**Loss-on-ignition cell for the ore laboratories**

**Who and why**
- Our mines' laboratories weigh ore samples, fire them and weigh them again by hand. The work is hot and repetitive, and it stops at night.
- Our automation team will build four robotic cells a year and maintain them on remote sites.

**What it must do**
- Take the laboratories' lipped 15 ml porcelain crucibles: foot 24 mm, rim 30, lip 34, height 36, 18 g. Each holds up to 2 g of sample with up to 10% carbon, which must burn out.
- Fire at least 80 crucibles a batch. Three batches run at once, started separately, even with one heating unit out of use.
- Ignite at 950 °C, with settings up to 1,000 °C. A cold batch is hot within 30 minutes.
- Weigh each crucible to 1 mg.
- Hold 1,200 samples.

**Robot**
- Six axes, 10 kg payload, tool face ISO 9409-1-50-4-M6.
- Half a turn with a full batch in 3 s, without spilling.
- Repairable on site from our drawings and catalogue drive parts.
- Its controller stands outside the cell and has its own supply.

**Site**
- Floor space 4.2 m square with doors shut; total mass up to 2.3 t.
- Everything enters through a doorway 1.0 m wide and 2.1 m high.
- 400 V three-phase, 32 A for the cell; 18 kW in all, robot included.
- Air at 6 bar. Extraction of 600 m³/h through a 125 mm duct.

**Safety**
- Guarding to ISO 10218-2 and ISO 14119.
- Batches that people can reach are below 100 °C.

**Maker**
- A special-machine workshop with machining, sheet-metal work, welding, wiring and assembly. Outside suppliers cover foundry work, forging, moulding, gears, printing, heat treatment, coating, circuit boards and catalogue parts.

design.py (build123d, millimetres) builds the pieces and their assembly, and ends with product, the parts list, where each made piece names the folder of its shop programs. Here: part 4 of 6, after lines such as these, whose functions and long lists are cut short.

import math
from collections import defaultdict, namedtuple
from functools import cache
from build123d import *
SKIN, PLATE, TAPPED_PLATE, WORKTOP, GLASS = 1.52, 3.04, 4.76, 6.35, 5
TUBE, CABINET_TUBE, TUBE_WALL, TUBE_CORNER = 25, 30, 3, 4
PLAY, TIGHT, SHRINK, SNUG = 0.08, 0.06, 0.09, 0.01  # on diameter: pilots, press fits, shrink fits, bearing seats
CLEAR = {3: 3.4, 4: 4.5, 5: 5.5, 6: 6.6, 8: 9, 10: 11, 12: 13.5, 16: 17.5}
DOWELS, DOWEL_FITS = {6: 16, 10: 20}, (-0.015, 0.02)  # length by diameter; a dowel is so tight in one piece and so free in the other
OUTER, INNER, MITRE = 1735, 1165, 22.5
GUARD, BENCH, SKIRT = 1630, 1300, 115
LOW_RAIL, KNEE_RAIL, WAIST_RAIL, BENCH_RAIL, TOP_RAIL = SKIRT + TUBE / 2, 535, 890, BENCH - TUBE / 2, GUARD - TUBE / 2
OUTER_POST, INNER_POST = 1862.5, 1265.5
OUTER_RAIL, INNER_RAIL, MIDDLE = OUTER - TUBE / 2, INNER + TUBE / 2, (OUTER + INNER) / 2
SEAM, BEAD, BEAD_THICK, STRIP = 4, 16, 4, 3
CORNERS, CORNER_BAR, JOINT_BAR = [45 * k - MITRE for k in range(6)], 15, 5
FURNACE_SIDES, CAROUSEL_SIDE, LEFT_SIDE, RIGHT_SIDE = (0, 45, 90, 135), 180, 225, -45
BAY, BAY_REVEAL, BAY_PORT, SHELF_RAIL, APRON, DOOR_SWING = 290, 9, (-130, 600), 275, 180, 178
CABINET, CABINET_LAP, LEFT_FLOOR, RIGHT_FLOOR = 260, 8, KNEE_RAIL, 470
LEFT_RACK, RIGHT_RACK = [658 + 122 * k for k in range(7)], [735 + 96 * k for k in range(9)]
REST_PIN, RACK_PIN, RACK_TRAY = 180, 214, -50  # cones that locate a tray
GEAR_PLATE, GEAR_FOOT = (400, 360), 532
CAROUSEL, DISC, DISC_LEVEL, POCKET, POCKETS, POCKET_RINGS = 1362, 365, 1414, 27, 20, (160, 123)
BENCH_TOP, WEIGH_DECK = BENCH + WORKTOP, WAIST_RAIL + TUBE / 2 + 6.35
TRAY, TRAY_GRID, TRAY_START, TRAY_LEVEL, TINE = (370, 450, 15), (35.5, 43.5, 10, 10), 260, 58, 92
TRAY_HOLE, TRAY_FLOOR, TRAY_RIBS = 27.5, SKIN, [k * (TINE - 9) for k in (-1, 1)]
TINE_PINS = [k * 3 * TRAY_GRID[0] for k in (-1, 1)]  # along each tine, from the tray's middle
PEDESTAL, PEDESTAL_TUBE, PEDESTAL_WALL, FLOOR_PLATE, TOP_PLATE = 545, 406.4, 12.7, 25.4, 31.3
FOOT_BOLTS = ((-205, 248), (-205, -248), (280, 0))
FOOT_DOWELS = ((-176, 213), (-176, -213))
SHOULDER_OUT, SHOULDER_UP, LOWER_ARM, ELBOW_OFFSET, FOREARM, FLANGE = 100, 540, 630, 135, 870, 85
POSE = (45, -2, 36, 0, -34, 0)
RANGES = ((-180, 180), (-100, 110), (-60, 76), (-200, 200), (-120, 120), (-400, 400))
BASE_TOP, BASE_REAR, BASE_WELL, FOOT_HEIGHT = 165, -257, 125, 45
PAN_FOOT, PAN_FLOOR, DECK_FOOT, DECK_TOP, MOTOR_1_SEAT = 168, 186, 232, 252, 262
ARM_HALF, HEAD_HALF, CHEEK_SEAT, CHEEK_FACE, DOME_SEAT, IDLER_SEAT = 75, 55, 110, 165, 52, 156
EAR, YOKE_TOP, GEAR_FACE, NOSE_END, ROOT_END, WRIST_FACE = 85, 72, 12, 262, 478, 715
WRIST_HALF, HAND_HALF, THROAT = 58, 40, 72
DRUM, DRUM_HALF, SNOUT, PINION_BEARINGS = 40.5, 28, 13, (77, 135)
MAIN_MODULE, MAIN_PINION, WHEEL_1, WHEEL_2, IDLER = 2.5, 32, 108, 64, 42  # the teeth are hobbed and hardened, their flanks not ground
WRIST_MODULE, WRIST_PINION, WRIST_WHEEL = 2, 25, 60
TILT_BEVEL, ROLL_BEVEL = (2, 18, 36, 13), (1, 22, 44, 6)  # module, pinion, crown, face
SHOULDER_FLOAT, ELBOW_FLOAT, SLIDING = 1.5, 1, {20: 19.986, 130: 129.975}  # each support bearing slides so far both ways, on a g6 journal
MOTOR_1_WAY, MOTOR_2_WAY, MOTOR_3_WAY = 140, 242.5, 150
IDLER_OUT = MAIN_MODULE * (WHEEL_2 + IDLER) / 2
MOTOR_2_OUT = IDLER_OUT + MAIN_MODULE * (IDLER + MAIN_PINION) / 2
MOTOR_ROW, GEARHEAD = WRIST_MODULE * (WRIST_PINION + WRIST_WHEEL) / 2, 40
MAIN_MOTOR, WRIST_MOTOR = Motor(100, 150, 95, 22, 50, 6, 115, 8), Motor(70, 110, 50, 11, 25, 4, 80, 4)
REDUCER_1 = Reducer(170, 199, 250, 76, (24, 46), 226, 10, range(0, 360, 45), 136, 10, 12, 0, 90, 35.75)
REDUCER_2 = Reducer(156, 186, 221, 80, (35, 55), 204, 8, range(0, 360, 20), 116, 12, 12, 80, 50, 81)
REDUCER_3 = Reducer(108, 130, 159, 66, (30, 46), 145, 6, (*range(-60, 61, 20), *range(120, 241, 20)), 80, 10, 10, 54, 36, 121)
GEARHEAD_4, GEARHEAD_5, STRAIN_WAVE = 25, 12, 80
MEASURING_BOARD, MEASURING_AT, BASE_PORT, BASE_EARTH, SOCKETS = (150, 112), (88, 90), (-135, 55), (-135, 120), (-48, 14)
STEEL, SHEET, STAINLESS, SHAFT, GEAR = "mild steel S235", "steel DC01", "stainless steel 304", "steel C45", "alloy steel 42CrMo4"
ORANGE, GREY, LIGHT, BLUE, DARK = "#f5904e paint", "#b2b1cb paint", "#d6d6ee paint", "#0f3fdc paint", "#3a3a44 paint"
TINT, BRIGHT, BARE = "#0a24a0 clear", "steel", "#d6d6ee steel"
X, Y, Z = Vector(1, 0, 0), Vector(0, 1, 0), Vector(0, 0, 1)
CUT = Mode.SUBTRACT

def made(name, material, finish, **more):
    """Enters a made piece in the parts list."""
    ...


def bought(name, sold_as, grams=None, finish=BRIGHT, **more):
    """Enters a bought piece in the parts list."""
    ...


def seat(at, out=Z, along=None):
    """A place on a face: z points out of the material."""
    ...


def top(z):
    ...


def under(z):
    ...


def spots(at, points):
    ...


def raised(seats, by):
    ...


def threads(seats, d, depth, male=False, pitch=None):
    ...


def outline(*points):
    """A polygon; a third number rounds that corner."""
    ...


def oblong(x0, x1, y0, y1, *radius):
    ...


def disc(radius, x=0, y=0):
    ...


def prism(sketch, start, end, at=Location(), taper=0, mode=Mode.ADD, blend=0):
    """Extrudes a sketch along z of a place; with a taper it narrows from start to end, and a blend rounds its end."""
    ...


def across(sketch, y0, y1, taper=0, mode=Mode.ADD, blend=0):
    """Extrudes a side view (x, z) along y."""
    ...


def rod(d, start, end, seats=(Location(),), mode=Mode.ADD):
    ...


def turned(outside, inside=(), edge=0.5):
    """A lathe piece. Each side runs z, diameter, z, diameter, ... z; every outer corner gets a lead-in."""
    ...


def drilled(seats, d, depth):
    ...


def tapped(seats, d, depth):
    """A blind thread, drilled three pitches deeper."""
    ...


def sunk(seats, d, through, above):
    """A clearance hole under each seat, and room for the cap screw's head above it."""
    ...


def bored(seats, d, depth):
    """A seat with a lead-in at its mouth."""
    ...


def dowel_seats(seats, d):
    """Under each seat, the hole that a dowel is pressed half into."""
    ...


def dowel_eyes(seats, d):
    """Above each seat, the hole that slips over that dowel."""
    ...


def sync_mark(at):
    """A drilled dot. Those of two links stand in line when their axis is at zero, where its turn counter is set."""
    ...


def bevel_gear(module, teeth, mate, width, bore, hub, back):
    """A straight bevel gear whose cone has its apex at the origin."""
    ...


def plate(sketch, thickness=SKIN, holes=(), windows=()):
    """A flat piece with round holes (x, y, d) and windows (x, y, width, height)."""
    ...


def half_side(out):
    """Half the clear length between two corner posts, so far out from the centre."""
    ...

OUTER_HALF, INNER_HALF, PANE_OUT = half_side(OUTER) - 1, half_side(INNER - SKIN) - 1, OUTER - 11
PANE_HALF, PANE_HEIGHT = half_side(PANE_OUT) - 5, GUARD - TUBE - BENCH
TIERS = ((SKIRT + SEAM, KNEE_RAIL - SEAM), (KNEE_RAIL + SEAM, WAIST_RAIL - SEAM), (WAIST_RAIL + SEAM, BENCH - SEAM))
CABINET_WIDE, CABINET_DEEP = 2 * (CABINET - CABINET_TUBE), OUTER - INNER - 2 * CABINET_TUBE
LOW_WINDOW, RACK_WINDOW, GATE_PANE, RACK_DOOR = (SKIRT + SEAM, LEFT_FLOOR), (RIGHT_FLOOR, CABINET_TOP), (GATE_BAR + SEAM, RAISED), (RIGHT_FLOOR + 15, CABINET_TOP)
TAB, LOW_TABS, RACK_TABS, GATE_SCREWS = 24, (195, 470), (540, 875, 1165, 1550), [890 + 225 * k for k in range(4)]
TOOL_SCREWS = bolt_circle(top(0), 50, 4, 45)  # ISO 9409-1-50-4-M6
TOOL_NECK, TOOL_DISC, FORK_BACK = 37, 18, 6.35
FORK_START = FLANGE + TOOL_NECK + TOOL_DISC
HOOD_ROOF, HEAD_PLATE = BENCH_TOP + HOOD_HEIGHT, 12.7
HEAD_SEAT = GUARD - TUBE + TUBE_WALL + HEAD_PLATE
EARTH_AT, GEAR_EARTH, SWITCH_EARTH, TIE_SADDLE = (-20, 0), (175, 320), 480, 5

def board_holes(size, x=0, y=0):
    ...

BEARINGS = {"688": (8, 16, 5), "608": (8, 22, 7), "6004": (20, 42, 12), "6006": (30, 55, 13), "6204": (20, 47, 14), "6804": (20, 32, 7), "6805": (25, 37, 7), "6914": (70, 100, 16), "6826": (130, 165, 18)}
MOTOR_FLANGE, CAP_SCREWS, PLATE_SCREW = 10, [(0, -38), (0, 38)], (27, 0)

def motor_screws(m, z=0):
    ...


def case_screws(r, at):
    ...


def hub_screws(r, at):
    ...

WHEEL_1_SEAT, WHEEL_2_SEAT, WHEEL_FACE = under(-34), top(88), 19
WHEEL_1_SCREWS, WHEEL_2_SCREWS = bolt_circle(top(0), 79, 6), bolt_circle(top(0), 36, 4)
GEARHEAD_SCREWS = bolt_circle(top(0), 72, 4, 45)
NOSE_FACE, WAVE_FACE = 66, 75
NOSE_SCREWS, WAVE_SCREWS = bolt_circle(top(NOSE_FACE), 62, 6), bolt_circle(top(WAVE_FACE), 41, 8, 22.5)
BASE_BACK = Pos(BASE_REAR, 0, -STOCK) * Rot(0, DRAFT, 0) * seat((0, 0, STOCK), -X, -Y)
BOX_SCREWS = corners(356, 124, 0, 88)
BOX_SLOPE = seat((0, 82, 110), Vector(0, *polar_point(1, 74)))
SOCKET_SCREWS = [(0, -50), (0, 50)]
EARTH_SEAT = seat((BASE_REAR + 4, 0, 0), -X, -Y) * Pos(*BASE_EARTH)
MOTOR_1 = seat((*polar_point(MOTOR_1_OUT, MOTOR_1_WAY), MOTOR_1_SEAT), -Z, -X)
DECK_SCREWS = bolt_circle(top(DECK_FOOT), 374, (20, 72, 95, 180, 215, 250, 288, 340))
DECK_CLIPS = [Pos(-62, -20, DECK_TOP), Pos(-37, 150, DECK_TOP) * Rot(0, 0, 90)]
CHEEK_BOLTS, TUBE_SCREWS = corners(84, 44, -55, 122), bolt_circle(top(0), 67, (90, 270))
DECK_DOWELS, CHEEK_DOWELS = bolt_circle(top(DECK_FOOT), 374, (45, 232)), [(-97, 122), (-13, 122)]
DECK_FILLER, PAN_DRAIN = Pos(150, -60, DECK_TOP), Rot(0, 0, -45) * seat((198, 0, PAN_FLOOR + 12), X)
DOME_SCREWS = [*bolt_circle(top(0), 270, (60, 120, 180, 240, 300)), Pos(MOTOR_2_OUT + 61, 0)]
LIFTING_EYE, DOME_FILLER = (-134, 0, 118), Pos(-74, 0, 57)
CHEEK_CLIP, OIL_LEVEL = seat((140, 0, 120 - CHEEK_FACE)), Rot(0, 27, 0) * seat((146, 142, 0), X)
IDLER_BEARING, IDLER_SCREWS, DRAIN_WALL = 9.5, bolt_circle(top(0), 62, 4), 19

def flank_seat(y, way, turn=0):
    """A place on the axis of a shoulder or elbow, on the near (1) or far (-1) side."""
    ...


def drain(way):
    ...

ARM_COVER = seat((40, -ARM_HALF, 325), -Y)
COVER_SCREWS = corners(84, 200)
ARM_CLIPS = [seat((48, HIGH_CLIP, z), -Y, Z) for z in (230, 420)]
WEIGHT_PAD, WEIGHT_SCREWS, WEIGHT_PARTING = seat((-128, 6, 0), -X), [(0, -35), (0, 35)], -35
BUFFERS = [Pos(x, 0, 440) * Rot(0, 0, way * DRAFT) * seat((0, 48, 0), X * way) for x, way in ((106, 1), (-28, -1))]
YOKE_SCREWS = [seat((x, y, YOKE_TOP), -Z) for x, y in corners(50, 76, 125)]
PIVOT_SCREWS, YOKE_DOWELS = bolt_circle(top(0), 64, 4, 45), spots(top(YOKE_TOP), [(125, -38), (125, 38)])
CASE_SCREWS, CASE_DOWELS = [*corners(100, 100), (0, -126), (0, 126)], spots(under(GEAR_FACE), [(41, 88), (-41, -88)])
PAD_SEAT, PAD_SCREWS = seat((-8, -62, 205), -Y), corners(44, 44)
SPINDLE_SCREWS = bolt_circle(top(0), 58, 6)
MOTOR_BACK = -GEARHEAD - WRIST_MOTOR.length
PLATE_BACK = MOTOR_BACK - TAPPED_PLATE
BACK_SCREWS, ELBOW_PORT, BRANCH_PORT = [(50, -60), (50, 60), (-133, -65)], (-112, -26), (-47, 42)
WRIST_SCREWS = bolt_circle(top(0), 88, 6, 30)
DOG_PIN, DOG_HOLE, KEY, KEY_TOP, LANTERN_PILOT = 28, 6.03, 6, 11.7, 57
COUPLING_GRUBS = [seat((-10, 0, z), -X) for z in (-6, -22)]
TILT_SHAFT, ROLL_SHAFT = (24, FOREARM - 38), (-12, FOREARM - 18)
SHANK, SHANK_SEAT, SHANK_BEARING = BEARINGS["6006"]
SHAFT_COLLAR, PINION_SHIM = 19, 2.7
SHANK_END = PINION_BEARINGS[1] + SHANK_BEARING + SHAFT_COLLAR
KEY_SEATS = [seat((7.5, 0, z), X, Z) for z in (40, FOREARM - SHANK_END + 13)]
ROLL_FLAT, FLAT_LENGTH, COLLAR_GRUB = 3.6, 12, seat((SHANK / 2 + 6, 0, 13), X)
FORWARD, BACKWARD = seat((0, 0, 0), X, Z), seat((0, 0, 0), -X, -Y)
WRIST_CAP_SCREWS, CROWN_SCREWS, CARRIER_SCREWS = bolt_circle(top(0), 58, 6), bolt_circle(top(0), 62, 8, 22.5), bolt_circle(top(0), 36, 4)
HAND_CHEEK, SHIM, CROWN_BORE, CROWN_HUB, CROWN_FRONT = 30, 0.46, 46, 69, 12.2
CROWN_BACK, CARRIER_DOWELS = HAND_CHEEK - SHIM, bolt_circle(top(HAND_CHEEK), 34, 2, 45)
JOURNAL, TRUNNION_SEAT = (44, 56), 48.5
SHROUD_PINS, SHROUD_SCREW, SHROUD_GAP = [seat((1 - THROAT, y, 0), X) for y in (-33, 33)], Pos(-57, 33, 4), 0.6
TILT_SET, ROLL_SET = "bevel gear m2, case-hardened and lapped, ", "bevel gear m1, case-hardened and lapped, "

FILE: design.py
@made("Hand", "aluminium 7075-T6", ORANGE)
def make_hand():
    with BuildPart() as part:
        across(outline((NOSE_FACE, -36), (NOSE_FACE, 36), (42, 36), (6, 41), (-41, 41, 40.9), (-41, -41, 40.9), (6, -41), (42, -36)), HAND_HALF, -HAND_HALF)
        prism(oblong(-60, 45, -HAND_CHEEK, HAND_CHEEK, 6.5), -45, 45, mode=CUT)
        with BuildSketch(Plane.YZ.offset(52)):
            Rectangle(90, 90)
            Circle(35, mode=CUT)
        extrude(amount=20, mode=CUT)
        rod(54, 40, NOSE_FACE, [FORWARD], CUT)
        tapped([FORWARD * s for s in NOSE_SCREWS], 3, 8)
        bored([flank_seat(HAND_HALF, way) for way in (1, -1)], 20, 10)
        sunk([flank_seat(35, -1, 180 / TILT_BEVEL[2]) * s for s in CROWN_SCREWS + CARRIER_SCREWS], 4, 5, 5)
        dowel_eyes([flank_seat(0, -1, 180 / TILT_BEVEL[2]) * s for s in CARRIER_DOWELS], 6)
        sync_mark(Pos(0, 35, 41))
        sync_mark(seat((59, 35, 0), Y))
    return part.part


@made("Wrist trunnion", SHAFT, BRIGHT)
def make_wrist_trunnion():
    with BuildPart() as part:
        turned((HAND_CHEEK, 20 + TIGHT, HAND_HALF, 26, JOURNAL[0], 20 + SNUG, JOURNAL[1]))
        tapped([top(JOURNAL[1])], 6, 10)  # for a puller
    return part.part


@made("Crown trunnion", SHAFT, BRIGHT)
def make_crown_trunnion():
    """No anvil gets behind the crowns, so this one slides into the hand, and a screw into the crown carrier draws it on to its shoulder."""
    foot = HAND_CHEEK + 0.5
    with BuildPart() as part:
        turned((foot, SLIDING[20], HAND_HALF, 26, JOURNAL[0], 20 + SNUG, JOURNAL[1]))
        sunk([top(TRUNNION_SEAT)], 6, TRUNNION_SEAT - foot, JOURNAL[1] - TRUNNION_SEAT)
    return part.part


@made("Crown carrier", SHAFT, BRIGHT)
def make_crown_carrier():
    """Two dowels set it on axis 5, and its rim centres the tilt crown. The roll crown and its bearing are pressed on it at the bench."""
    with BuildPart() as part:
        turned((13, 8 + SNUG / 2, 20, 12, 22, CROWN_BORE - 2 * SNUG, CROWN_BACK))
        drilled(raised(CARRIER_SCREWS, CROWN_BACK), 4, 8)
        dowel_seats(CARRIER_DOWELS, 6)
        tapped([top(CROWN_BACK)], 6, 7.6)
    return part.part


@made("Carrier shim", STAINLESS, "stainless steel")
def make_carrier_shim():
    """Its thickness is picked to set the roll crown's backlash."""
    return plate(disc(CROWN_BORE / 2 - 0.5), SHIM, [(s.position.X, s.position.Y, CLEAR[d]) for d, seats in ((4, CARRIER_SCREWS), (6, [*CARRIER_DOWELS, top(0)])) for s in seats])


@made("Crown shim", STAINLESS, "stainless steel")
def make_crown_shim():
    """Its thickness is picked to set the tilt crown's backlash."""
    return plate(disc(CROWN_HUB / 2 + 1), SHIM, [(0, 0, CROWN_BORE + 1), *[(s.position.X, s.position.Y, CLEAR[4]) for s in CROWN_SCREWS]])


@bought("Tilt crown", TILT_SET + "36 teeth", 220, threads=threads(raised(CROWN_SCREWS, CROWN_BACK), 4, 8))
def make_tilt_crown():
    module, pinion, crown, width = TILT_BEVEL
    with BuildPart() as part:
        bevel_gear(module, crown, pinion, width, CROWN_BORE, CROWN_HUB, CROWN_BACK)
        split(bisect_by=Plane.XY.offset(CROWN_FRONT))  # faced, so that the roll pinions pass over it
        drilled(raised(CROWN_SCREWS, CROWN_BACK), 4, 8)
    return part.part


SEAL_LAND, TILT_KEYWAY = 32, 158
TILT_GRUB, ROLL_GRUB = seat((SEAL_LAND / 2, 0, 52), X), seat((7, 0, 25.5), X)


@bought("Tilt pinion", TILT_SET + "18 teeth, on a hollow shank 30", 470, threads=threads([TILT_GRUB], 5, 6))
def make_tilt_pinion():
    """Its own shank runs in both bearings, so the tilt shaft carries torque only."""
    module, pinion, crown, width = TILT_BEVEL
    with BuildPart() as part:
        bevel_gear(module, pinion, crown, width, 15, SHANK, SHANK_END)
        rod(SEAL_LAND, 40, PINION_BEARINGS[0] - PINION_SHIM)
        rod(20, FOREARM - TILT_SHAFT[1], SHANK_END, mode=CUT)
        prism(oblong(0, KEY_TOP, -KEY / 2, KEY / 2), SHANK_END - 23, SHANK_END, Rot(0, 0, TILT_KEYWAY), mode=CUT)
        drilled([TILT_GRUB], 5, 7)
    return part.part


@bought("Roll crown", ROLL_SET + "44 teeth", 50)
def make_roll_crown():
    module, pinion, crown, width = ROLL_BEVEL
    with BuildPart() as part:
        bevel_gear(module, crown, pinion, width, 19, 30, 20)
        drilled([top(20)], 22 - SNUG, 7)
    return part.part


@bought("Roll pinion", ROLL_SET + "22 teeth", 18, threads=threads([ROLL_GRUB], 3, 3))
def make_roll_pinion():
    module, pinion, crown, width = ROLL_BEVEL
    with BuildPart() as part:
        bevel_gear(module, pinion, crown, width, 8, 14, 30)
        turned((30, 10.4, 38), (30, 8, 38), edge=0)
        drilled([ROLL_GRUB], 3, 4)
    return part.part


@made("Tool flange", SHAFT, BRIGHT)
def make_tool_flange():
    with BuildPart() as part:  # ISO 9409-1-50-4-M6
        turned((WAVE_FACE, 63, FLANGE), (WAVE_FACE, 20, FLANGE - 6, 31.5, FLANGE))
        drilled(raised(TOOL_SCREWS, FLANGE), 6, 10)
        drilled([top(FLANGE) * Pos(25, 0)], 5.98, 10)
        sunk(raised(WAVE_SCREWS, 5), 4, 5, 5)
        sync_mark(seat((0, -31.5, FLANGE - 5), -Y))
    return part.part


# ======================================================================== Putting it together

# Every screw of the arm and every set screw goes in with thread locker. The spur stages of axes 1 and 2 run in oil baths,
# the elbow's and the wrist's gears in grease. Oil plugs, the shroud's split and the joint faces of all gear rooms get sealant.
PLACES, BODIES, FRAMES = defaultdict(list), defaultdict(list, cell=[]), {}
JOINS, ORDER, JOINTS, COUPLES, LOOPS, DRIVES, HARNESSES = [], [], [], [], [], [], []
RING_LINES = {"Mains": (1330, KNEE_RAIL, range(1, 4)), "Bus": (1420, KNEE_RAIL, range(1, 5)), "Air": (1460, KNEE_RAIL, range(1, 5)),
              "Gate": (1600, LOW_RAIL, range(6)), "Bay stop": (1540, LOW_RAIL, range(1, 6)), "Rack stop": (1740, KNEE_RAIL, [0]), "Buttons": (1690, KNEE_RAIL, [0])}
HERE, UPRIGHT, RADIAL, OVER = Location(), Rot(90, 0, 0), Rot(0, 0, 90), Rot(180, 0, 0)


class Fitter:
    """Places copies in a frame, and notes their body, their joins and the step that brings them."""

    def __init__(self, frame=HERE, body="cell", steps=ORDER):
        self.frame, self.body, self.steps = frame, body, steps

    def at(self, place=HERE, body=None):
        return Fitter(self.frame * place, body or self.body, self.steps)

    def aside(self, group):
        self.steps.append({"group": group, "steps": []})
        return Fitter(self.frame, self.body, self.steps[-1]["steps"])

    def point(self, *p):
        return [round(v, 4) for v in (self.frame * Pos(*p)).position]

    def way(self, v):
        return [round(c, 7) for c in (self.frame * Pos(v)).position - self.frame.position]

    def copy(self, piece, place=HERE, body=None, **joins):
        PLACES[piece].append(self.frame * place)
        name = f"{piece}-{len(PLACES[piece])}"
        BODIES[body or self.body].append(name)
        JOINS.extend([name, other, how] for how, others in joins.items() for other in ([others] if isinstance(others, str) else others))
        return name

    def bring(self, names, way=Z, travel=60):
        """way: the side that they come from, or a list of moves from their place outward."""
        route = {"path": [self.way(move) for move in way]} if isinstance(way, list) else {"from": self.way(way), "travel": travel}
        self.steps.append({"put": names, **(route if self.steps else {})})
        return names

    def put(self, piece, place=HERE, way=Z, travel=60, **joins):
        return self.bring([self.copy(piece, place, **joins)], way, travel)[0]

    def several(self, piece, seats, travel=30, then=(), **joins):
        way = seats[0].z_axis.direction
        return self.bring([self.copy(piece, s, **joins) for s in seats], [way * travel, *then] if then else way, travel)

    def wrap(self, piece, place=HERE, **joins):
        self.steps.append({"put": [self.copy(piece, place, **joins)], "in_place": "wound"})

    def screws(self, d, length, seats, *then):
        bought(f"Screw M{d}x{length}", f"ISO4762 M{d}x{length}")
        return self.several(f"Screw M{d}x{length}", seats, length + 2, then)

    def dowels(self, d, seats, into):
        return self.several("Dowel" if d == 6 else "Large dowel", raised(seats, -DOWELS[d] / 2), press=into)

    def dowel_pair(self, d, seats, into):
        """A round dowel and a diamond one, for holes that lie far apart."""
        first, second = raised(seats, -DOWELS[d] / 2)
        self.dowels(d, seats[:1], into)
        place = seat(second.position, second.z_axis.direction, first.position - second.position)
        self.several("Diamond dowel" if d == 6 else "Large diamond dowel", [place], press=into)

    def bearing(self, size, place, way, inner, outer, travel=40):
        """inner, outer: each ring's body, and the copy that it is pressed to, if any."""
        bore, outside, width = BEARINGS[size]
        rings = []
        for ring, (body, *seat_of) in (("inner", inner), ("outer", outer)):
            grams = round((outside ** 2 - bore ** 2) * width / 400) if bore > 25 else None
            bought(f"Bearing {size} {ring}", f"BEARING {size}" if bore <= 25 else f"sealed ball bearing {size}, {bore} x {outside} x {width}", grams)
            rings.append(self.copy(f"Bearing {size} {ring}", place, body, press=seat_of))
        return self.bring(rings, way, travel)

    def joint(self, name, moves, axis=Z, kind="hinge", **more):
        JOINTS.append({"name": name, "type": kind, "on": self.body, "moves": moves, "at": self.point(0, 0, 0), "axis": self.way(axis), **more})


def side(angle):
    return Fitter(Rot(0, 0, angle))


@cache
def module(angle):
    """One side of the ring, welded and painted by itself."""
    return side(angle).aside(f"module {angle}")


def wall(out, z, along=0):
    """The place of an upright sheet that faces outward."""
    return seat((out, along, z), X)


def saddle(f, place, on, *name):
    """A saddle for a cable that runs along x of its place."""
    FRAMES[name] = f.at(place), f.at(place).put("Tie saddle", travel=20, weld=on)


def earth_stud(f, place, on, *name):
    """The stud that earths a welded module."""
    FRAMES[name] = f.at(place), f.at(place).put("Earth stud", weld=on)


def fit_earthed(f, piece, number, place, stud, way=Z):
    """A screwed-on sheet with an earth stud of its own."""
    bench = f.aside(f"{piece} {number}")
    sheet = bench.put(piece, place)
    FRAMES[piece, number] = f.at(stud), *bench.several("Earth stud", [stud], weld=sheet)
    f.bring([f"@{piece} {number}"], way, 90)
    return sheet


def couple(follows, drive, ratio, between, unit=False):
    COUPLES.append({"follows": follows, "drive": drive, "ratio": ratio, "between": between, **({"unit": True} if unit else {})})


def drive(joint, by, rated, peak, speed, brake=True, **more):
    DRIVES.append({"joint": joint, "by": by, "rated": rated, "peak": peak, "speed": speed, "brake": brake, **more})


def axis_of(link, number, place, axis, body):
    angle, (low, high) = POSE[number - 1], RANGES[number - 1]
    link.at(place).joint(f"axis {number}", body, axis, range=[low - angle, high - angle])
    return link.at(place * Rot(*(axis * angle)), body)


def fit_motor(f, size, number, phase=0, on=None):
    """A servo motor with its flange at the frame; gives its housing and its rotor."""
    parts = [f.copy(f"{size} {part}") for part in ("motor", "stator", "brake", "resolver")]
    rotor = f.copy(f"{size} rotor", Rot(0, 0, phase), f"rotor {number}")
    f.bring([*parts, rotor], -Z)
    f.at(Pos(0, 0, -5), on).joint(f"motor {number}", f"rotor {number}")
    FRAMES[f"motor {number}"] = (f, parts[0])
    return [parts[0], rotor]


def close_main_motor(f):
    f.screws(8, 25, motor_screws(MAIN_MOTOR, -MOTOR_FLANGE))
    f.put("Motor cap", under(-MAIN_MOTOR.length), -Z)
    f.screws(4, 12, spots(under(-MAIN_MOTOR.length - 4), CAP_SCREWS))


def fit_geared_motor(f, number, phase):
    bench = f.aside(f"motor {number}")
    motor = fit_motor(bench, "Main", number, phase)
    shaft = bench.at(Rot(0, 0, phase), f"rotor {number}")
    pinion = shaft.put("Main pinion")
    shaft.several("Set screw", [seat((19.7, 0, 20), X)])
    f.bring([f"@motor {number}"], -Z, 100)
    close_main_motor(f)
    return motor, pinion


def fit_reducer(f, number, case, carrier, phase=0, way=Z):
    parts = [f.copy(f"Reducer {number} case", body=case), f.copy(f"Reducer {number} carrier", Rot(0, 0, carrier[1]), carrier[0]), f.copy(f"Reducer {number} input", Rot(0, 0, phase))]
    return f.bring(parts, way, 140)


def fit_base():
    floor = side(90)
    foot = floor.put("Floor plate")
    column = floor.put("Pedestal tube", Pos(0, 0, FLOOR_PLATE), weld=foot)
    base = FRAMES["base"] = floor.at(Pos(0, 0, PEDESTAL))
    base.dowels(10, spots(top(0), FOOT_DOWELS), base.put("Pedestal top", weld=column))
    casting = base.put("Base")
    base.screws(16, 70, spots(top(FOOT_HEIGHT), FOOT_BOLTS))
    base.put("Sync plate", Pos(0, 0, BASE_TOP) * Rot(0, 0, 125), glue=casting)
    back = base.at(BASE_BACK)
    back.put("Base grommet", Pos(*BASE_PORT), press=casting)
    FRAMES["Base", 1] = base.at(EARTH_SEAT), base.at(EARTH_SEAT).put("Earth screw")
    fit_board(back.at(Pos(*MEASURING_AT)), "Measuring board", MEASURING_BOARD)
    return base


def fit_board(f, piece, size):
    f.several("Board pillar", spots(HERE, board_holes(size)))
    board = f.put(piece, Pos(0, 0, 8))
    f.screws(3, 6, spots(top(9.6), board_holes(size)))
    return board


def fit_turntable(base):
    r, face = REDUCER_1, under(PAN_FOOT + 3)
    table = FRAMES["turntable"] = axis_of(base, 1, Pos(0, 0, BASE_WELL), Z, "turntable").at(Pos(0, 0, -BASE_WELL))
    phase = -(POSE[0] + MOTOR_1_WAY + 180 / WHEEL_1)
    unit = base.at(face, "input 1")
    _, carrier, sleeve = fit_reducer(unit, 1, "cell", ("turntable", -POSE[0]), phase, -Z)
    base.at(face).screws(10, 40, case_screws(r, under(r.seat[0])))
    bench = table.aside("turntable")
    bench.dowel_pair(10, DECK_DOWELS, bench.put("Turntable"))
    table.bring(["@turntable"])
    table.several("Oil plug", [PAN_DRAIN])
    table.screws(10, 30, hub_screws(r, top(PAN_FLOOR)))
    hub = unit.at(Rot(0, 0, phase) * WHEEL_1_SEAT)
    wheel = hub.put("Axis 1 wheel")
    hub.screws(5, 30, raised(WHEEL_1_SCREWS, WHEEL_FACE))
    hub.put("Tube seal", Pos(0, 0, WHEEL_FACE - 9), press=wheel)
    bench = table.aside("turning frame")
    deck = bench.put("Deck")
    bench.several("Oil plug", [DECK_FILLER])
    bench.put("Cable tube", Pos(0, 0, DECK_TOP), travel=170)
    bench.screws(4, 10, raised(TUBE_SCREWS, DECK_TOP + 3))
    for piece, place in zip(("Trunk clip", "Branch clip"), DECK_CLIPS):
        bench.put(piece, place)
    for way, piece in ((1, "Drive cheek"), (-1, "Bearing cheek")):
        bench.dowels(10, [Pos(SHOULDER_OUT + x, way * y, DECK_TOP) for x, y in CHEEK_DOWELS], deck)
        bench.put(piece, Pos(SHOULDER_OUT, 0, SHOULDER_UP))
        bench.screws(10, 25, [seat((SHOULDER_OUT + x, way * y, DECK_TOP - 9), -Z) for x, y in CHEEK_BOLTS])
    for port in (OIL_LEVEL, drain(1)):
        bench.several("Oil plug", [Pos(SHOULDER_OUT, 0, SHOULDER_UP) * port])
    table.bring(["@turning frame"], Z, 200)
    table.screws(10, 35, raised(DECK_SCREWS, 20))
    motor, pinion = fit_geared_motor(table.at(MOTOR_1), 1, -MOTOR_1_WAY)
    table.at(Pos(0, 0, BASE_WELL)).joint("wheel 1", "input 1")
    couple("wheel 1", "axis 1", r.ratio, [sleeve, carrier], unit=True)
    couple("motor 1", "wheel 1", WHEEL_1 / MAIN_PINION, [pinion, wheel])
    drive("axis 1", motor, 710, 2100, 150)
    return table


def fit_shoulder(table):
    r, centre = REDUCER_2, Pos(SHOULDER_OUT, 0, SHOULDER_UP)
    frame = FRAMES["shoulder"] = table.at(centre)
    arm = FRAMES["lower arm"] = axis_of(table, 2, centre, Y, "lower arm")
    bench = arm.aside("lower arm")
    casting = bench.put("Lower arm")
    bench.bearing("6826", flank_seat(ARM_HALF - 20, -1), -Y, ("turntable",), ("lower arm", casting))
    bench.several("Arm clip", ARM_CLIPS, 130)
    for place in BUFFERS:
        bench.several("Buffer", [place])
    bench.put("Counterweight", way=-X)
    bench.screws(12, 80, raised(spots(WEIGHT_PAD, WEIGHT_SCREWS), 60))
    arm.bring(["@lower arm"], Z, 320)
    near, far = frame.at(flank_seat(ARM_HALF, 1)), frame.at(flank_seat(ARM_HALF, -1))
    case, _, shaft = fit_reducer(near.at(body="input 2"), 2, "turntable", ("lower arm", POSE[1]), -MOTOR_2_WAY)
    near.screws(8, 35, case_screws(r, top(r.seat[1])))
    arm.screws(12, 90, hub_screws(r, flank_seat(ARM_HALF + r.length - 16, 1)))
    far.put("Shoulder trunnion", travel=130)
    far.screws(8, 25, case_screws(r, top(45)))
    frame.at(flank_seat(CHEEK_FACE, -1, MOTOR_2_WAY)).put("Arm clip", CHEEK_CLIP)
    hub = near.at(Rot(0, 0, -MOTOR_2_WAY) * WHEEL_2_SEAT, "input 2")
    wheel = hub.put("Axis 2 wheel")
    hub.screws(6, 30, raised(WHEEL_2_SCREWS, WHEEL_FACE))
    boss = frame.at(flank_seat(IDLER_SEAT, 1, MOTOR_2_WAY) * Pos(IDLER_OUT, 0))
    pin = boss.put("Idler pin", press="Drive cheek-1")
    gear = boss.aside("idler").at(Pos(0, 0, IDLER_BEARING - 2.5) * Rot(0, 0, 180 / IDLER), "idler")
    idler = gear.put("Idler")
    gear.bearing("6204", Pos(0, 0, 2.5), Z, ("turntable", pin), ("idler", idler))
    gear.put("Idler ring", Pos(0, 0, WHEEL_FACE))
    gear.screws(4, 12, raised(IDLER_SCREWS, WHEEL_FACE + 4))
    boss.bring(["@idler"])
    boss.put("Idler washer", Pos(0, 0, IDLER_BEARING + 14))
    boss.screws(6, 16, [top(IDLER_BEARING + 17)])
    lid = frame.at(flank_seat(CHEEK_FACE, 1, MOTOR_2_WAY))
    lid.put("Gear dome")
    lid.several("Oil plug", [DOME_FILLER])
    lid.screws(6, 25, raised(DOME_SCREWS, 13))
    motor, pinion = fit_geared_motor(lid.at(seat((MOTOR_2_OUT, 0, DOME_SEAT), -Z, -Y)), 2, 0)
    near.at(Pos(0, 0, 27)).joint("wheel 2", "input 2")
    boss.at(Pos(0, 0, 16)).joint("idler", "idler")
    couple("wheel 2", "axis 2", r.ratio, [shaft, "Reducer 2 carrier-1"], unit=True)
    couple("idler", "wheel 2", -WHEEL_2 / IDLER, [idler, wheel])
    couple("motor 2", "idler", IDLER / MAIN_PINION, [pinion, idler])
    drive("axis 2", motor, 960, 2850, 150)
    return arm


def fit_elbow(arm):
    r, centre = REDUCER_3, Pos(0, 0, LOWER_ARM)
    arm.bearing("6004", centre * flank_seat(HEAD_HALF - 12, 1), Y, ("elbow",), ("lower arm", "Lower arm-1"))
    elbow = FRAMES["elbow"] = axis_of(arm, 3, centre, Y, "elbow")
    line = Pos(0, 0, ELBOW_OFFSET) * FORWARD
    bench = elbow.aside("elbow housing")
    bench.dowels(6, YOKE_DOWELS, bench.put("Elbow yoke"))
    pinned = bench.aside("gear case").at(line)
    pinned.dowel_pair(6, CASE_DOWELS, pinned.put("Gear case"))
    bench.bring(["@gear case"])
    bench.screws(10, 20, raised(YOKE_SCREWS, 7))
    bench.several("Equipment pad", [line * PAD_SEAT])
    bench.screws(5, 10, raised(spots(line * PAD_SEAT, PAD_SCREWS), 4.76))
    elbow.bring(["@elbow housing"], Z, 200)
    far, near = elbow.at(flank_seat(HEAD_HALF, -1)), elbow.at(flank_seat(EAR, 1))
    _, carrier, shaft = fit_reducer(far.at(body="rotor 3"), 3, "elbow", ("lower arm", POSE[2]), MOTOR_3_WAY)
    arm.screws(10, 70, hub_screws(r, centre * flank_seat(HEAD_HALF + r.length - 16, -1)))
    far.put("Motor adapter")
    far.screws(6, 70, case_screws(r, top(88)))
    near.put("Elbow pivot")
    near.screws(5, 12, raised(PIVOT_SCREWS, 3.5))
    flange = far.at(Rot(0, 0, MOTOR_3_WAY) * under(88))
    motor = fit_motor(flange, "Main", 3)
    close_main_motor(flange)
    couple("motor 3", "axis 3", -r.ratio, [shaft, carrier], unit=True)
    drive("axis 3", motor, 412, 1030, 150)
    FRAMES["gear case"] = elbow.at(line)
    return elbow.at(line)


def fit_forearm(case):
    arm = axis_of(case, 4, Pos(0, 0, 160), Z, "forearm").at(Pos(0, 0, -160))
    spindle = "Forearm spindle-1"
    for z, way in ((232, Z), (68, -Z)):
        case.bearing("6914", Pos(0, 0, z), way, ("forearm", spindle), ("elbow", "Gear case-1"), 80)
    case.put("Shaft seal", Pos(0, 0, NOSE_END - 11), press="Gear case-1")
    arm.put("Forearm spindle", travel=220)
    wheel = arm.put("Axis 4 wheel", way=-Z, travel=80)
    arm.screws(5, 25, [under(54) * s for s in SPINDLE_SCREWS])
    arm.bearing("6804", Pos(0, 0, 48), -Z, ("tilt shaft",), ("forearm", wheel))
    root = arm.put("Forearm root", press=spindle)
    arm.put("Forearm tube", press=root)
    return arm

def fit_wrist(arm):
    wrist = arm.at(Pos(0, 0, FOREARM) * FORWARD.inverse())
    unit = wrist.aside("wrist housing")
    housing = unit.put("Wrist housing")
    for z, follower in zip(PINION_BEARINGS, ("Bearing spacer", "Thrust ring")):
        unit.bearing("6006", BACKWARD * Pos(0, 0, z), -X, ("tilt shaft",), ("forearm", housing), 90)
        unit.put(follower, BACKWARD * Pos(0, 0, z + SHANK_BEARING), -X, 90)
    pins = unit.several("Dowel", raised(SHROUD_PINS, -9), 130, press=housing)

    ratio, apex = TILT_BEVEL[2] / TILT_BEVEL[1], Pos(0, 0, FOREARM) * FORWARD.inverse() * BACKWARD
    tilt = Fitter(arm.frame, "tilt shaft", unit.steps).aside("drive shafts")
    tilt_end = tilt.at(apex * Rot(0, 0, ratio * POSE[4]))
    hollow = tilt.put("Tilt shaft")
    third = (TILT_SHAFT[1] - TILT_SHAFT[0]) / 3
    for z, way in ((TILT_SHAFT[0], -Z), (TILT_SHAFT[1] - 5, Z)):
        tilt.put("Steady bearing", Pos(0, 0, z - way.Z * third), way, third + 20, glue=hollow)  # retaining compound
        tilt.bearing("688", Pos(0, 0, z), way, ("rotor 6",), ("tilt shaft", hollow))
    tilt.several("Key", KEY_SEATS[1:])
    pinion = tilt_end.put("Tilt pinion", way=-Z, travel=SHANK_END)
    tilt_end.several("Set screw", [TILT_GRUB])
    seal = tilt_end.put("Pinion seal", Pos(0, 0, 38.5), travel=830, body="forearm")
    tilt_end.put("Pinion shim", Pos(0, 0, PINION_BEARINGS[0] - PINION_SHIM), travel=830)
    roll = tilt.aside("roll shaft").at(body="rotor 6")
    roll.put("Roll shaft")
    first = roll.at(apex).put("Roll pinion", way=-Z)
    roll.at(apex).several("Small set screw", raised([ROLL_GRUB], ROLL_FLAT - 4))
    tilt.bring(["@roll shaft"], Z, 900)
    unit.bring(["@drive shafts"], X, 960)
    collar = unit.at(BACKWARD * Pos(0, 0, PINION_BEARINGS[1] + SHANK_BEARING), "tilt shaft")
    collar.put("Shaft collar", travel=760)
    collar.several("Set screw", [COLLAR_GRUB])
    wrist.bring(["@wrist housing"], X, 760)
    for place in WRIST_SCREWS:
        arm.screws(6, 25, [under(WRIST_FACE - 12) * place])
    arm.at(Pos(0, 0, FOREARM / 2)).joint("tilt shaft", "tilt shaft")

    hand = axis_of(wrist, 5, HERE, Y, "hand")
    bench = hand.aside("hand")
    body = bench.put("Hand")
    ring = bench.at(flank_seat(0, -1, 180 / TILT_BEVEL[2]))
    for shim in ("Carrier shim", "Crown shim"):
        ring.put(shim, Pos(0, 0, CROWN_BACK), [-5 * Z, -90 * X])
    crown = ring.put("Tilt crown", way=-X, travel=90)
    cartridge = bench.aside("roll crown")
    small = cartridge.at(flank_seat(0, -1, POSE[4] + 180 / ROLL_BEVEL[2]), "roll crown")
    idler = small.put("Roll crown")
    small.bearing("608", Pos(0, 0, 13), Z, ("hand", "Crown carrier-1"), ("roll crown", idler))
    hub = cartridge.at(flank_seat(0, -1, 180 / TILT_BEVEL[2]))
    hub.dowels(6, CARRIER_DOWELS, hub.put("Crown carrier"))
    bench.bring(["@roll crown"], [30 * Y, -80 * X])
    for screws in (CARRIER_SCREWS, CROWN_SCREWS):
        ring.screws(4, 12, raised(screws, 35))
    nose = bench.aside("strain wave").at(FORWARD)
    wave = nose.at(Rot(0, 0, 90 - ratio * POSE[4]), "wave generator")
    _, output, generator = nose.bring([nose.copy("Circular spline"), nose.copy("Flexspline", body="flange"), wave.copy("Wave generator")])
    second = wave.put("Roll pinion", way=-Z)
    wave.several("Small set screw", raised([ROLL_GRUB], ROLL_FLAT - 4))
    bench.bring(["@strain wave"], X, 70)
    bench.at(FORWARD).screws(3, 12, raised(NOSE_SCREWS, 5))
    drum = Fitter(wrist.frame, wrist.body, bench.steps)
    halves = []
    for group, place in (("upper shroud", HERE), ("lower shroud", OVER)):
        half = drum.aside(group).at(place)
        halves.append(half.put("Wrist shroud", clamp=[*pins, seal]))
        for way in (1, -1):
            half.put("Drum seal", Pos(0, way * (DRUM_HALF + 1)), Y * way, glue=halves[-1])
    bench.bring(["@upper shroud"])
    bench.steps[-1]["turn"] = {"at": wrist.point(0, 0, 0), "axis": wrist.way(Y), "angle": POSE[4]}
    drum.bring(["@lower shroud"], -Z)
    drum.wrap("Slot seal", glue=halves)
    wrist.bring(["@hand"], X, 110)
    for half in (HERE, OVER):
        wrist.several("Panel screw", [half * SHROUD_SCREW], 60)
    pin = hand.put("Wrist trunnion", flank_seat(0, 1), Y, press=body)  # the anvil reaches the hand through the far bore
    wrist.bearing("6004", flank_seat(JOURNAL[0], 1), Y, ("hand", pin), ("forearm", housing))
    bench = hand.aside("crown trunnion")
    pin = bench.put("Crown trunnion", flank_seat(0, -1))
    Fitter(wrist.frame, wrist.body, bench.steps).bearing("6004", flank_seat(JOURNAL[0], -1), -Y, ("hand", pin), ("forearm", housing))
    hand.bring(["@crown trunnion"], -Y)
    hand.screws(6, 25, [flank_seat(TRUNNION_SEAT, -1)])
    for way in (1, -1):
        wrist.put("Wrist cap", flank_seat(WRIST_HALF, way), Y * way)
        wrist.screws(4, 10, [flank_seat(WRIST_HALF + 2.5, way) * s for s in WRIST_CAP_SCREWS])
    hand.at(Pos(0, -16.5, 0)).joint("roll crown", "roll crown", Y)
    hand.at(Pos(46, 0, 0)).joint("wave generator", "wave generator", X)
    flange = axis_of(hand, 6, Pos(NOSE_FACE, 0, 0), X, "flange").at(Pos(-NOSE_FACE, 0, 0))
    face = flange.at(FORWARD)
    bench = face.aside("tool flange")
    bench.put("Dowel", Pos(25, 0, FLANGE - 9), press=bench.put("Tool flange"))
    face.bring(["@tool flange"])
    face.screws(4, 12, raised(WAVE_SCREWS, 5))
    couple("tilt shaft", "axis 5", -ratio, [pinion, crown])
    couple("wave generator", "axis 6", -STRAIN_WAVE, [generator, output], unit=True)
    couple("roll crown", "wave generator", 1 / ratio, [idler, second])
    couple("motor 6", "roll crown", -ratio, [first, idler])
    return flange


def fit_wrist_drives(case):
    tilt, roll = case.at(body="tilt shaft"), case.at(body="rotor 6")
    tilt.several("Key", KEY_SEATS[:1], 10, [-80 * Z])
    bench = tilt.aside("drive dog")
    dog = bench.put("Drive dog")
    bench.put("Dowel", Pos(DOG_PIN, 0, 23), -Z, press=dog)
    tilt.bring(["@drive dog"], -Z, 80)
    plate_ = case.aside("motor plate")
    carrier = plate_.put("Motor plate")
    plate_.put("Lantern", way=-Z)
    plate_.screws(5, 16, raised(GEARHEAD_SCREWS, 6))
    ring, _ = plate_.bearing("6805", Pos(0, 0, 5), Z, ("wheel 5",), ("elbow", carrier))
    case.at(Pos(0, 0, 8.5)).joint("wheel 5", "wheel 5")
    LOOPS.append({"between": ["tilt shaft", "wheel 5"], "at": case.point(DOG_PIN, 0, 28), "axis": case.way(Z)})
    trains = ((4, -1, GEARHEAD_4, "axis 4", under(65)), (5, 1, GEARHEAD_5, "wheel 5", top(15)))
    for number, way, ratio, joint, place in trains:
        unit = plate_.at(Pos(0, way * MOTOR_ROW))
        shaft = unit.at(Rot(0, 0, 90 * way), f"pinion {number}")
        _, output, sun = unit.bring([unit.copy(f"Gearhead {number} case"), shaft.copy(f"Gearhead {number} output"), unit.copy(f"Gearhead {number} sun", body=f"rotor {number}")], -Z, 80)
        unit.screws(5, 16, raised(GEARHEAD_SCREWS, 6))
        pinion = shaft.put("Wrist pinion", place)
        shaft.at(place).several("Set screw", [seat((16.2, 0, 27), X)])
        unit.joint(f"pinion {number}", f"pinion {number}")
        couple(f"pinion {number}", joint, -WRIST_WHEEL / WRIST_PINION, [pinion, f"Axis {number} wheel-1"])
        couple(f"motor {number}", f"pinion {number}", ratio, [sun, output], unit=True)
    plate_.put("Axis 5 wheel", body="wheel 5", press=ring)
    case.bring(["@motor plate"], -Z, 100)
    case.screws(5, 20, spots(under(0), CASE_SCREWS))
    roll.put("Coupling", way=-Z)
    roll.several("Set screw", [s * Pos(0, 0, tip - 4) for s, tip in zip(COUPLING_GRUBS, (ROLL_FLAT, WRIST_MOTOR.shaft / 2 - 0.01))], 45)
    for number, way, rating, more in ((6, 0, (29, 56, 450), {"with": "axis 5"}), (4, -1, (66, 160, 360), {}), (5, 1, (60, 90, 360), {"with": "axis 4"})):
        flange = case.at(Pos(0, way * MOTOR_ROW, -GEARHEAD))
        motor = fit_motor(flange, "Wrist", number, on=None if way else "tilt shaft")
        flange.screws(4, 20, motor_screws(WRIST_MOTOR, -MOTOR_FLANGE))
        drive(f"axis {number}", motor, *rating, **more)
    back = fit_earthed(case, "Back plate", 1, Pos(0, 0, PLATE_BACK), seat((-95, -112, PLATE_BACK), -Z), -Z)
    case.screws(4, 12, [seat((PLATE_SCREW[0], way * MOTOR_ROW, PLATE_BACK), -Z) for way in (-1, 0, 1)])
    case.put("Elbow grommet", Pos(*ELBOW_PORT, MOTOR_BACK), travel=8, press=back)
    case.put("Branch grommet", Pos(*BRANCH_PORT, MOTOR_BACK), travel=8, press=back)


def close_arm():
    rear = FRAMES["gear case"].at(Pos(0, 0, PLATE_BACK))
    rear.put("Back cover", way=-Z)
    rear.screws(4, 40, [seat((x, y, -36), -Z) for x, y in BACK_SCREWS])
    cover = FRAMES["lower arm"].at(ARM_COVER)
    cover.put("Arm cover")
    cover.screws(5, 12, spots(top(PLATE), COVER_SCREWS))
    lid = FRAMES["shoulder"].at(flank_seat(CHEEK_FACE, -1, MOTOR_2_WAY))
    lid.put("Cable dome")
    lid.screws(6, 25, raised(DOME_SCREWS, 13))
    back = FRAMES["base"].at(BASE_BACK)
    bench = back.aside("connector box")
    bench.put("Connector box")
    for piece, x in zip(("Power socket", "Signal socket"), SOCKETS):
        bench.several(piece, [BOX_SLOPE * Pos(x, 0)])
        bench.screws(4, 16, spots(BOX_SLOPE * Pos(x, 0, 10), SOCKET_SCREWS))
    back.bring(["@connector box"])
    back.screws(6, 60, spots(top(50), BOX_SCREWS))


def fit_tray(f, group, way, bed):
    """A tray with its face at the frame; gives its floor."""
    bench = f.aside(group).at(OVER)
    sheet = bench.put("Tray", rests=bed)
    ribs = bench.bring([bench.copy("Tray rib", seat((0, y + SKIN / 2, 0), -Y), weld=sheet) for y in TRAY_RIBS])
    floor = bench.put("Tray floor", Pos(0, 0, TRAY[2] - TRAY_FLOOR), weld=[sheet, *ribs])
    f.bring([f"@{group}"], way)
    return floor


def fit_tool(flange):
    face, start = flange.at(FORWARD), FORK_START + FORK_BACK
    face.put("Tool neck", Pos(0, 0, FLANGE), travel=20)
    face.put("Heat barrier", Pos(0, 0, FLANGE + TOOL_NECK), travel=20)
    bench = flange.aside("fork")
    back = bench.put("Fork back", seat((FORK_START, 0, 0), X))
    tines = [bench.put("Tine", seat((start, y + FORK_BACK / 2, 0), -Y), X, weld=back) for y in (-TINE, TINE)]
    for x in (30, 75):
        bench.put("Fork tie", Pos(start + x, 0, 39), weld=tines)
    for tine, y in zip(tines, (-TINE, TINE)):
        bench.several("Tine pin", [Pos(TRAY_START + TRAY[0] / 2 + x, y, TRAY_LEVEL) for x in TINE_PINS], weld=tine)
    flange.bring(["@fork"], Z, 120)
    flange.screws(6, 70, [FORWARD * s for s in raised(TOOL_SCREWS, start)], -20 * Z, 150 * Y, 800 * Z)
    tray = flange.at(Pos(TRAY_START + TRAY[0] / 2, 0, TRAY_LEVEL + TRAY[2]))
    floor = fit_tray(tray, "loaded tray", Z, tines)
    tray.several("Crucible", raised(GridLocations(*TRAY_GRID).locations, TRAY_FLOOR - TRAY[2]), rests=floor)


def fit_cabinet(f, floor, rack, drilled_posts):
    """The welded frame, the floor and the runners; gives the posts and rails by their places."""
    x, y = (CABINET_DEEP + CABINET_TUBE) / 2, (CABINET_WIDE + CABINET_TUBE) / 2
    kinds = {(i, j): ("Cabinet post", HERE) for i in (-1, 1) for j in (-1, 1)} | drilled_posts
    posts = {(i, j): f.put(piece, Pos(i * x, j * y, GUARD / 2) * turn * UPRIGHT) for (i, j), (piece, turn) in kinds.items()}
    rails = {}
    for level, z in enumerate((SKIRT + CABINET_TUBE / 2, floor, GUARD - CABINET_TUBE / 2)):
        for k in (-1, 1):
            turn = Rot(0, 0, 180 if k < 0 and level == 2 else 0)  # the inner top rail's holes also take the screen's rivet nuts
            rails[k, 0, level] = f.put("Cabinet rail", Pos(k * x, 0, z) * turn, X * k, weld=[posts[k, -1], posts[k, 1]])
            rails[0, k, level] = f.put("Cabinet side rail", Pos(0, k * y, z) * RADIAL, Y * k, weld=[posts[-1, k], posts[1, k]])
    f.put("Cabinet floor", Pos(0, 0, floor + CABINET_TUBE / 2), X, 600, weld=[rails[-1, 0, 1], rails[1, 0, 1]])
    for j in (-1, 1):
        runners = f.bring([f.copy("Runner", Pos(0, j * CABINET_WIDE / 2, z + 3) * Rot(0, 0, -90 * j) * OVER, weld=[posts[-1, j], posts[1, j]]) for z in rack], X, 600)
        f.bring([f.copy("Tray cone", Pos(RACK_TRAY, j * RACK_PIN, z + 3), weld=runner) for z, runner in zip(rack, runners)], X, 600)
    return posts, rails


def fit_corners():
    """Six corner frames, their welds chamfered and dressed flush, are anchored round the pedestal."""
    for corner, angle in enumerate(CORNERS):
        f = side(angle).aside(f"corner {corner + 1}")
        post = f.put("Inner post", Pos(INNER_POST, 0), weld=f.put("Anchor foot", Pos(INNER_POST, 0)))
        ties = f.bring([f.copy("Corner tie", Pos((INNER_POST + OUTER_POST) / 2, 0, z) * RADIAL, weld=post) for z in (LOW_RAIL, KNEE_RAIL, BENCH_RAIL)], X)
        f.put("Outer post", Pos(OUTER_POST, 0), X, weld=ties)
        for line, (out, level, passes) in RING_LINES.items():
            if corner in passes:
                saddle(f, Pos(out, 0, level + TUBE / 2) * RADIAL, ties[level == KNEE_RAIL], line, corner)
        f.put("Levelling foot", Pos(OUTER_POST, 0), -Z)
        side(angle).bring([f"@corner {corner + 1}"])


def fit_joint_bars(angle, j):
    """The inner and the outer bar in which a module ends at a corner."""
    f, kind = module(angle).at(Rot(0, 0, j * MITRE)), "joint" if j > 0 else "nut"
    return [f.put(f"{where} {kind} bar", Pos(out, -j * (CORNER_BAR + JOINT_BAR) / 2)) for where, out in (("Inner", INNER_POST), ("Outer", OUTER_POST))]


def fit_frame():
    """Each module is MIG welded in a jig; its skin is stitch welded on."""
    posts, rails = {}, {}
    for angle in (*FURNACE_SIDES, CAROUSEL_SIDE):
        f = module(angle)
        inner, outer = posts[angle] = list(zip(fit_joint_bars(angle, -1), fit_joint_bars(angle, 1)))
        for z in (LOW_RAIL, KNEE_RAIL, WAIST_RAIL, BENCH_RAIL):
            rails[angle, "in", z] = f.put("Inner rail", Pos(INNER_RAIL, 0, z), X, weld=inner)
        gear = f.put("Gear plate", wall(INNER + TUBE, GEAR_FOOT), X, weld=[rails[angle, "in", z] for z in (KNEE_RAIL, WAIST_RAIL)])
        if angle in FURNACE_SIDES:
            earth_stud(f, wall(INNER + TUBE + TAPPED_PLATE, GEAR_FOOT) * Pos(*GEAR_EARTH), gear, "Frame", angle)
        for z in (LOW_RAIL, KNEE_RAIL, WAIST_RAIL, BENCH_RAIL, TOP_RAIL)[2 * (angle == CAROUSEL_SIDE):]:
            service = z == TOP_RAIL or angle in FURNACE_SIDES and z in (KNEE_RAIL, BENCH_RAIL)
            rails[angle, "out", z] = f.put("Service rail" if service else "Outer rail", Pos(OUTER_RAIL, 0, z), X, weld=outer)
        for z, places in ((WAIST_RAIL, (-BAY, BAY)), (BENCH_RAIL, (0,) if angle in FURNACE_SIDES else (-BAY, BAY))):
            piece = "Top bearer" if (angle, z) == (CAROUSEL_SIDE, BENCH_RAIL) else "Bearer"
            rails[angle, "across", z] = f.bring([f.copy(piece, Pos(MIDDLE, y, z) * RADIAL * Rot(0, -90, 0), weld=[rails[angle, "in", z], rails[angle, "out", z]]) for y in places])
    for angle, j, floor, rack in ((LEFT_SIDE, -1, LEFT_FLOOR, LEFT_RACK), (RIGHT_SIDE, 1, RIGHT_FLOOR, RIGHT_RACK)):
        f, turn = module(angle), HERE if j > 0 else OVER
        drilled_posts = {(-1, 1): ("Flank post", RADIAL), (1, 1): ("Flank post", RADIAL), (1, -1): ("Slot post", HERE)} if j < 0 else {}
        posts[angle], rails[angle] = fit_cabinet(f.at(Pos(MIDDLE, 0)), floor, rack, drilled_posts)
        saddle(f, seat((INNER + 130, j * (CABINET_TUBE / 2 - CABINET), SKIRT), -Z, -X), rails[angle][0, -j, 0], "Gate", angle)
        inner, outer = zip(fit_joint_bars(angle, j), (posts[angle][-1, j], posts[angle][1, j]))
        f.put("Cabinet back", seat((MIDDLE, j * CABINET, TIERS[0][0]), Y * j, X * -j), Y * j, weld=[inner[1], outer[1]])
        for z in (LOW_RAIL, BENCH_RAIL):
            rails[angle, "in", z] = f.put("Short inner rail", Pos(INNER_RAIL, j * (half_side(INNER_RAIL) + CABINET) / 2, z) * turn, Z, weld=inner)
        for z in (LOW_RAIL, KNEE_RAIL, WAIST_RAIL, BENCH_RAIL, TOP_RAIL):
            rails[angle, "out", z] = f.put("Short outer rail", Pos(OUTER_RAIL, j * (half_side(OUTER_RAIL) + CABINET) / 2, z) * turn, X, weld=outer)
    return posts, rails


def fit_bay(posts, rails):
    f, uprights, (inner, outer) = module(CAROUSEL_SIDE), [], posts[CAROUSEL_SIDE]
    for j, turn in ((-1, OVER), (1, HERE)):
        uprights.append(f.put("Bay post", Pos(OUTER_RAIL, j * BAY, (WAIST_RAIL - TUBE / 2) / 2) * UPRIGHT, X, weld=rails[CAROUSEL_SIDE, "out", WAIST_RAIL]))
        y = j * (half_side(OUTER_RAIL) + BAY + TUBE / 2) / 2
        low, knee = f.bring([f.copy("Bay side rail", Pos(OUTER_RAIL, y, z) * turn, weld=[uprights[-1], outer[j > 0]]) for z in (LOW_RAIL, KNEE_RAIL)], X)
        edge = BAY + BAY_REVEAL if j > 0 else -OUTER_HALF
        f.put("Bay lower panel", wall(OUTER, TIERS[0][0], edge), X, weld=[low, knee])
        f.put("Bay port panel" if j > 0 else "Bay middle panel", wall(OUTER, TIERS[1][0], edge), X, weld=[knee, rails[CAROUSEL_SIDE, "out", WAIST_RAIL]])
    rails[CAROUSEL_SIDE, "out", LOW_RAIL], sill = f.bring([f.copy("Bay sill", Pos(OUTER_RAIL, 0, z), weld=uprights) for z in (LOW_RAIL, SHELF_RAIL)], X)
    f.put("Bay apron", wall(OUTER, APRON), X, weld=sill)
    ledge = f.put("Inner rail", Pos(INNER_RAIL, 0, SHELF_RAIL), X, weld=inner)
    f.put("Bay shelf", Pos(MIDDLE, 0, SHELF_RAIL + TUBE / 2), weld=[sill, ledge])
    for j, bearer in zip((-1, 1), rails[CAROUSEL_SIDE, "across", WAIST_RAIL]):
        f.put("Bay wall", seat((MIDDLE, j * (BAY - TUBE / 2) + (j < 0) * SKIN, SHELF_RAIL + 15), -Y), Y * -j, weld=bearer)
    f.put("Bay head panel", wall(OUTER, TIERS[2][0]), X, weld=[rails[CAROUSEL_SIDE, "out", z] for z in (WAIST_RAIL, BENCH_RAIL)])
    mullion = f.put("Mullion", Pos(OUTER_RAIL, 0, BENCH + PANE_HEIGHT / 2) * UPRIGHT, X, weld=[rails[CAROUSEL_SIDE, "out", z] for z in (BENCH_RAIL, TOP_RAIL)])
    deck = f.put("Weigh deck", Pos(CAROUSEL, 0, WAIST_RAIL + TUBE / 2), weld=rails[CAROUSEL_SIDE, "across", WAIST_RAIL])
    f.put("Bay bulkhead", seat((MIDDLE, TUBE / 2 - BAY + SKIN, WEIGH_DECK), -Y), Y, weld=[deck, rails[CAROUSEL_SIDE, "across", BENCH_RAIL][0]])
    arm = f.put("Head arm", Pos((OUTER - TUBE + CAROUSEL + 24) / 2, 0, TOP_RAIL) * RADIAL, weld=rails[CAROUSEL_SIDE, "out", TOP_RAIL])
    f.put("Head plate", Pos(CAROUSEL, 0, HEAD_SEAT - HEAD_PLATE), -X, weld=arm)
    for k, z in enumerate((BENCH + 40, TOP_RAIL - 90)):
        saddle(f, seat((OUTER - TUBE, 0, z), -X, Z), mullion, "Hood", k)
    for k, out in enumerate((OUTER - 120, CAROUSEL + 110), 2):
        saddle(f, seat((out, 0, TOP_RAIL - TUBE / 2), -Z, -X), arm, "Hood", k)
    return uprights[1]


def panes():
    """Side, kind and middle of each pane above the benches."""
    half, short = (PANE_HALF + TUBE / 2 + 1) / 2, (PANE_HALF + CABINET + 1) / 2
    return [*[(a, "Long", 0) for a in FURNACE_SIDES], (CAROUSEL_SIDE, "Half", -half), (CAROUSEL_SIDE, "Half", half), (LEFT_SIDE, "Short", -short), (RIGHT_SIDE, "Short", short)]


def bead_places(y):
    """The middle of a pane's lower and upper bead, on its inner face."""
    return Pos(PANE_OUT, y, BENCH + BEAD / 2), Pos(PANE_OUT, y, GUARD - TUBE - BEAD / 2) * OVER


def windows():
    """Side, flank, piece, tier and tabs of each cabinet's window."""
    return (LEFT_SIDE, 1, "Low window", LOW_WINDOW, LOW_TABS), (RIGHT_SIDE, -1, "Rack window", RACK_WINDOW, RACK_TABS)
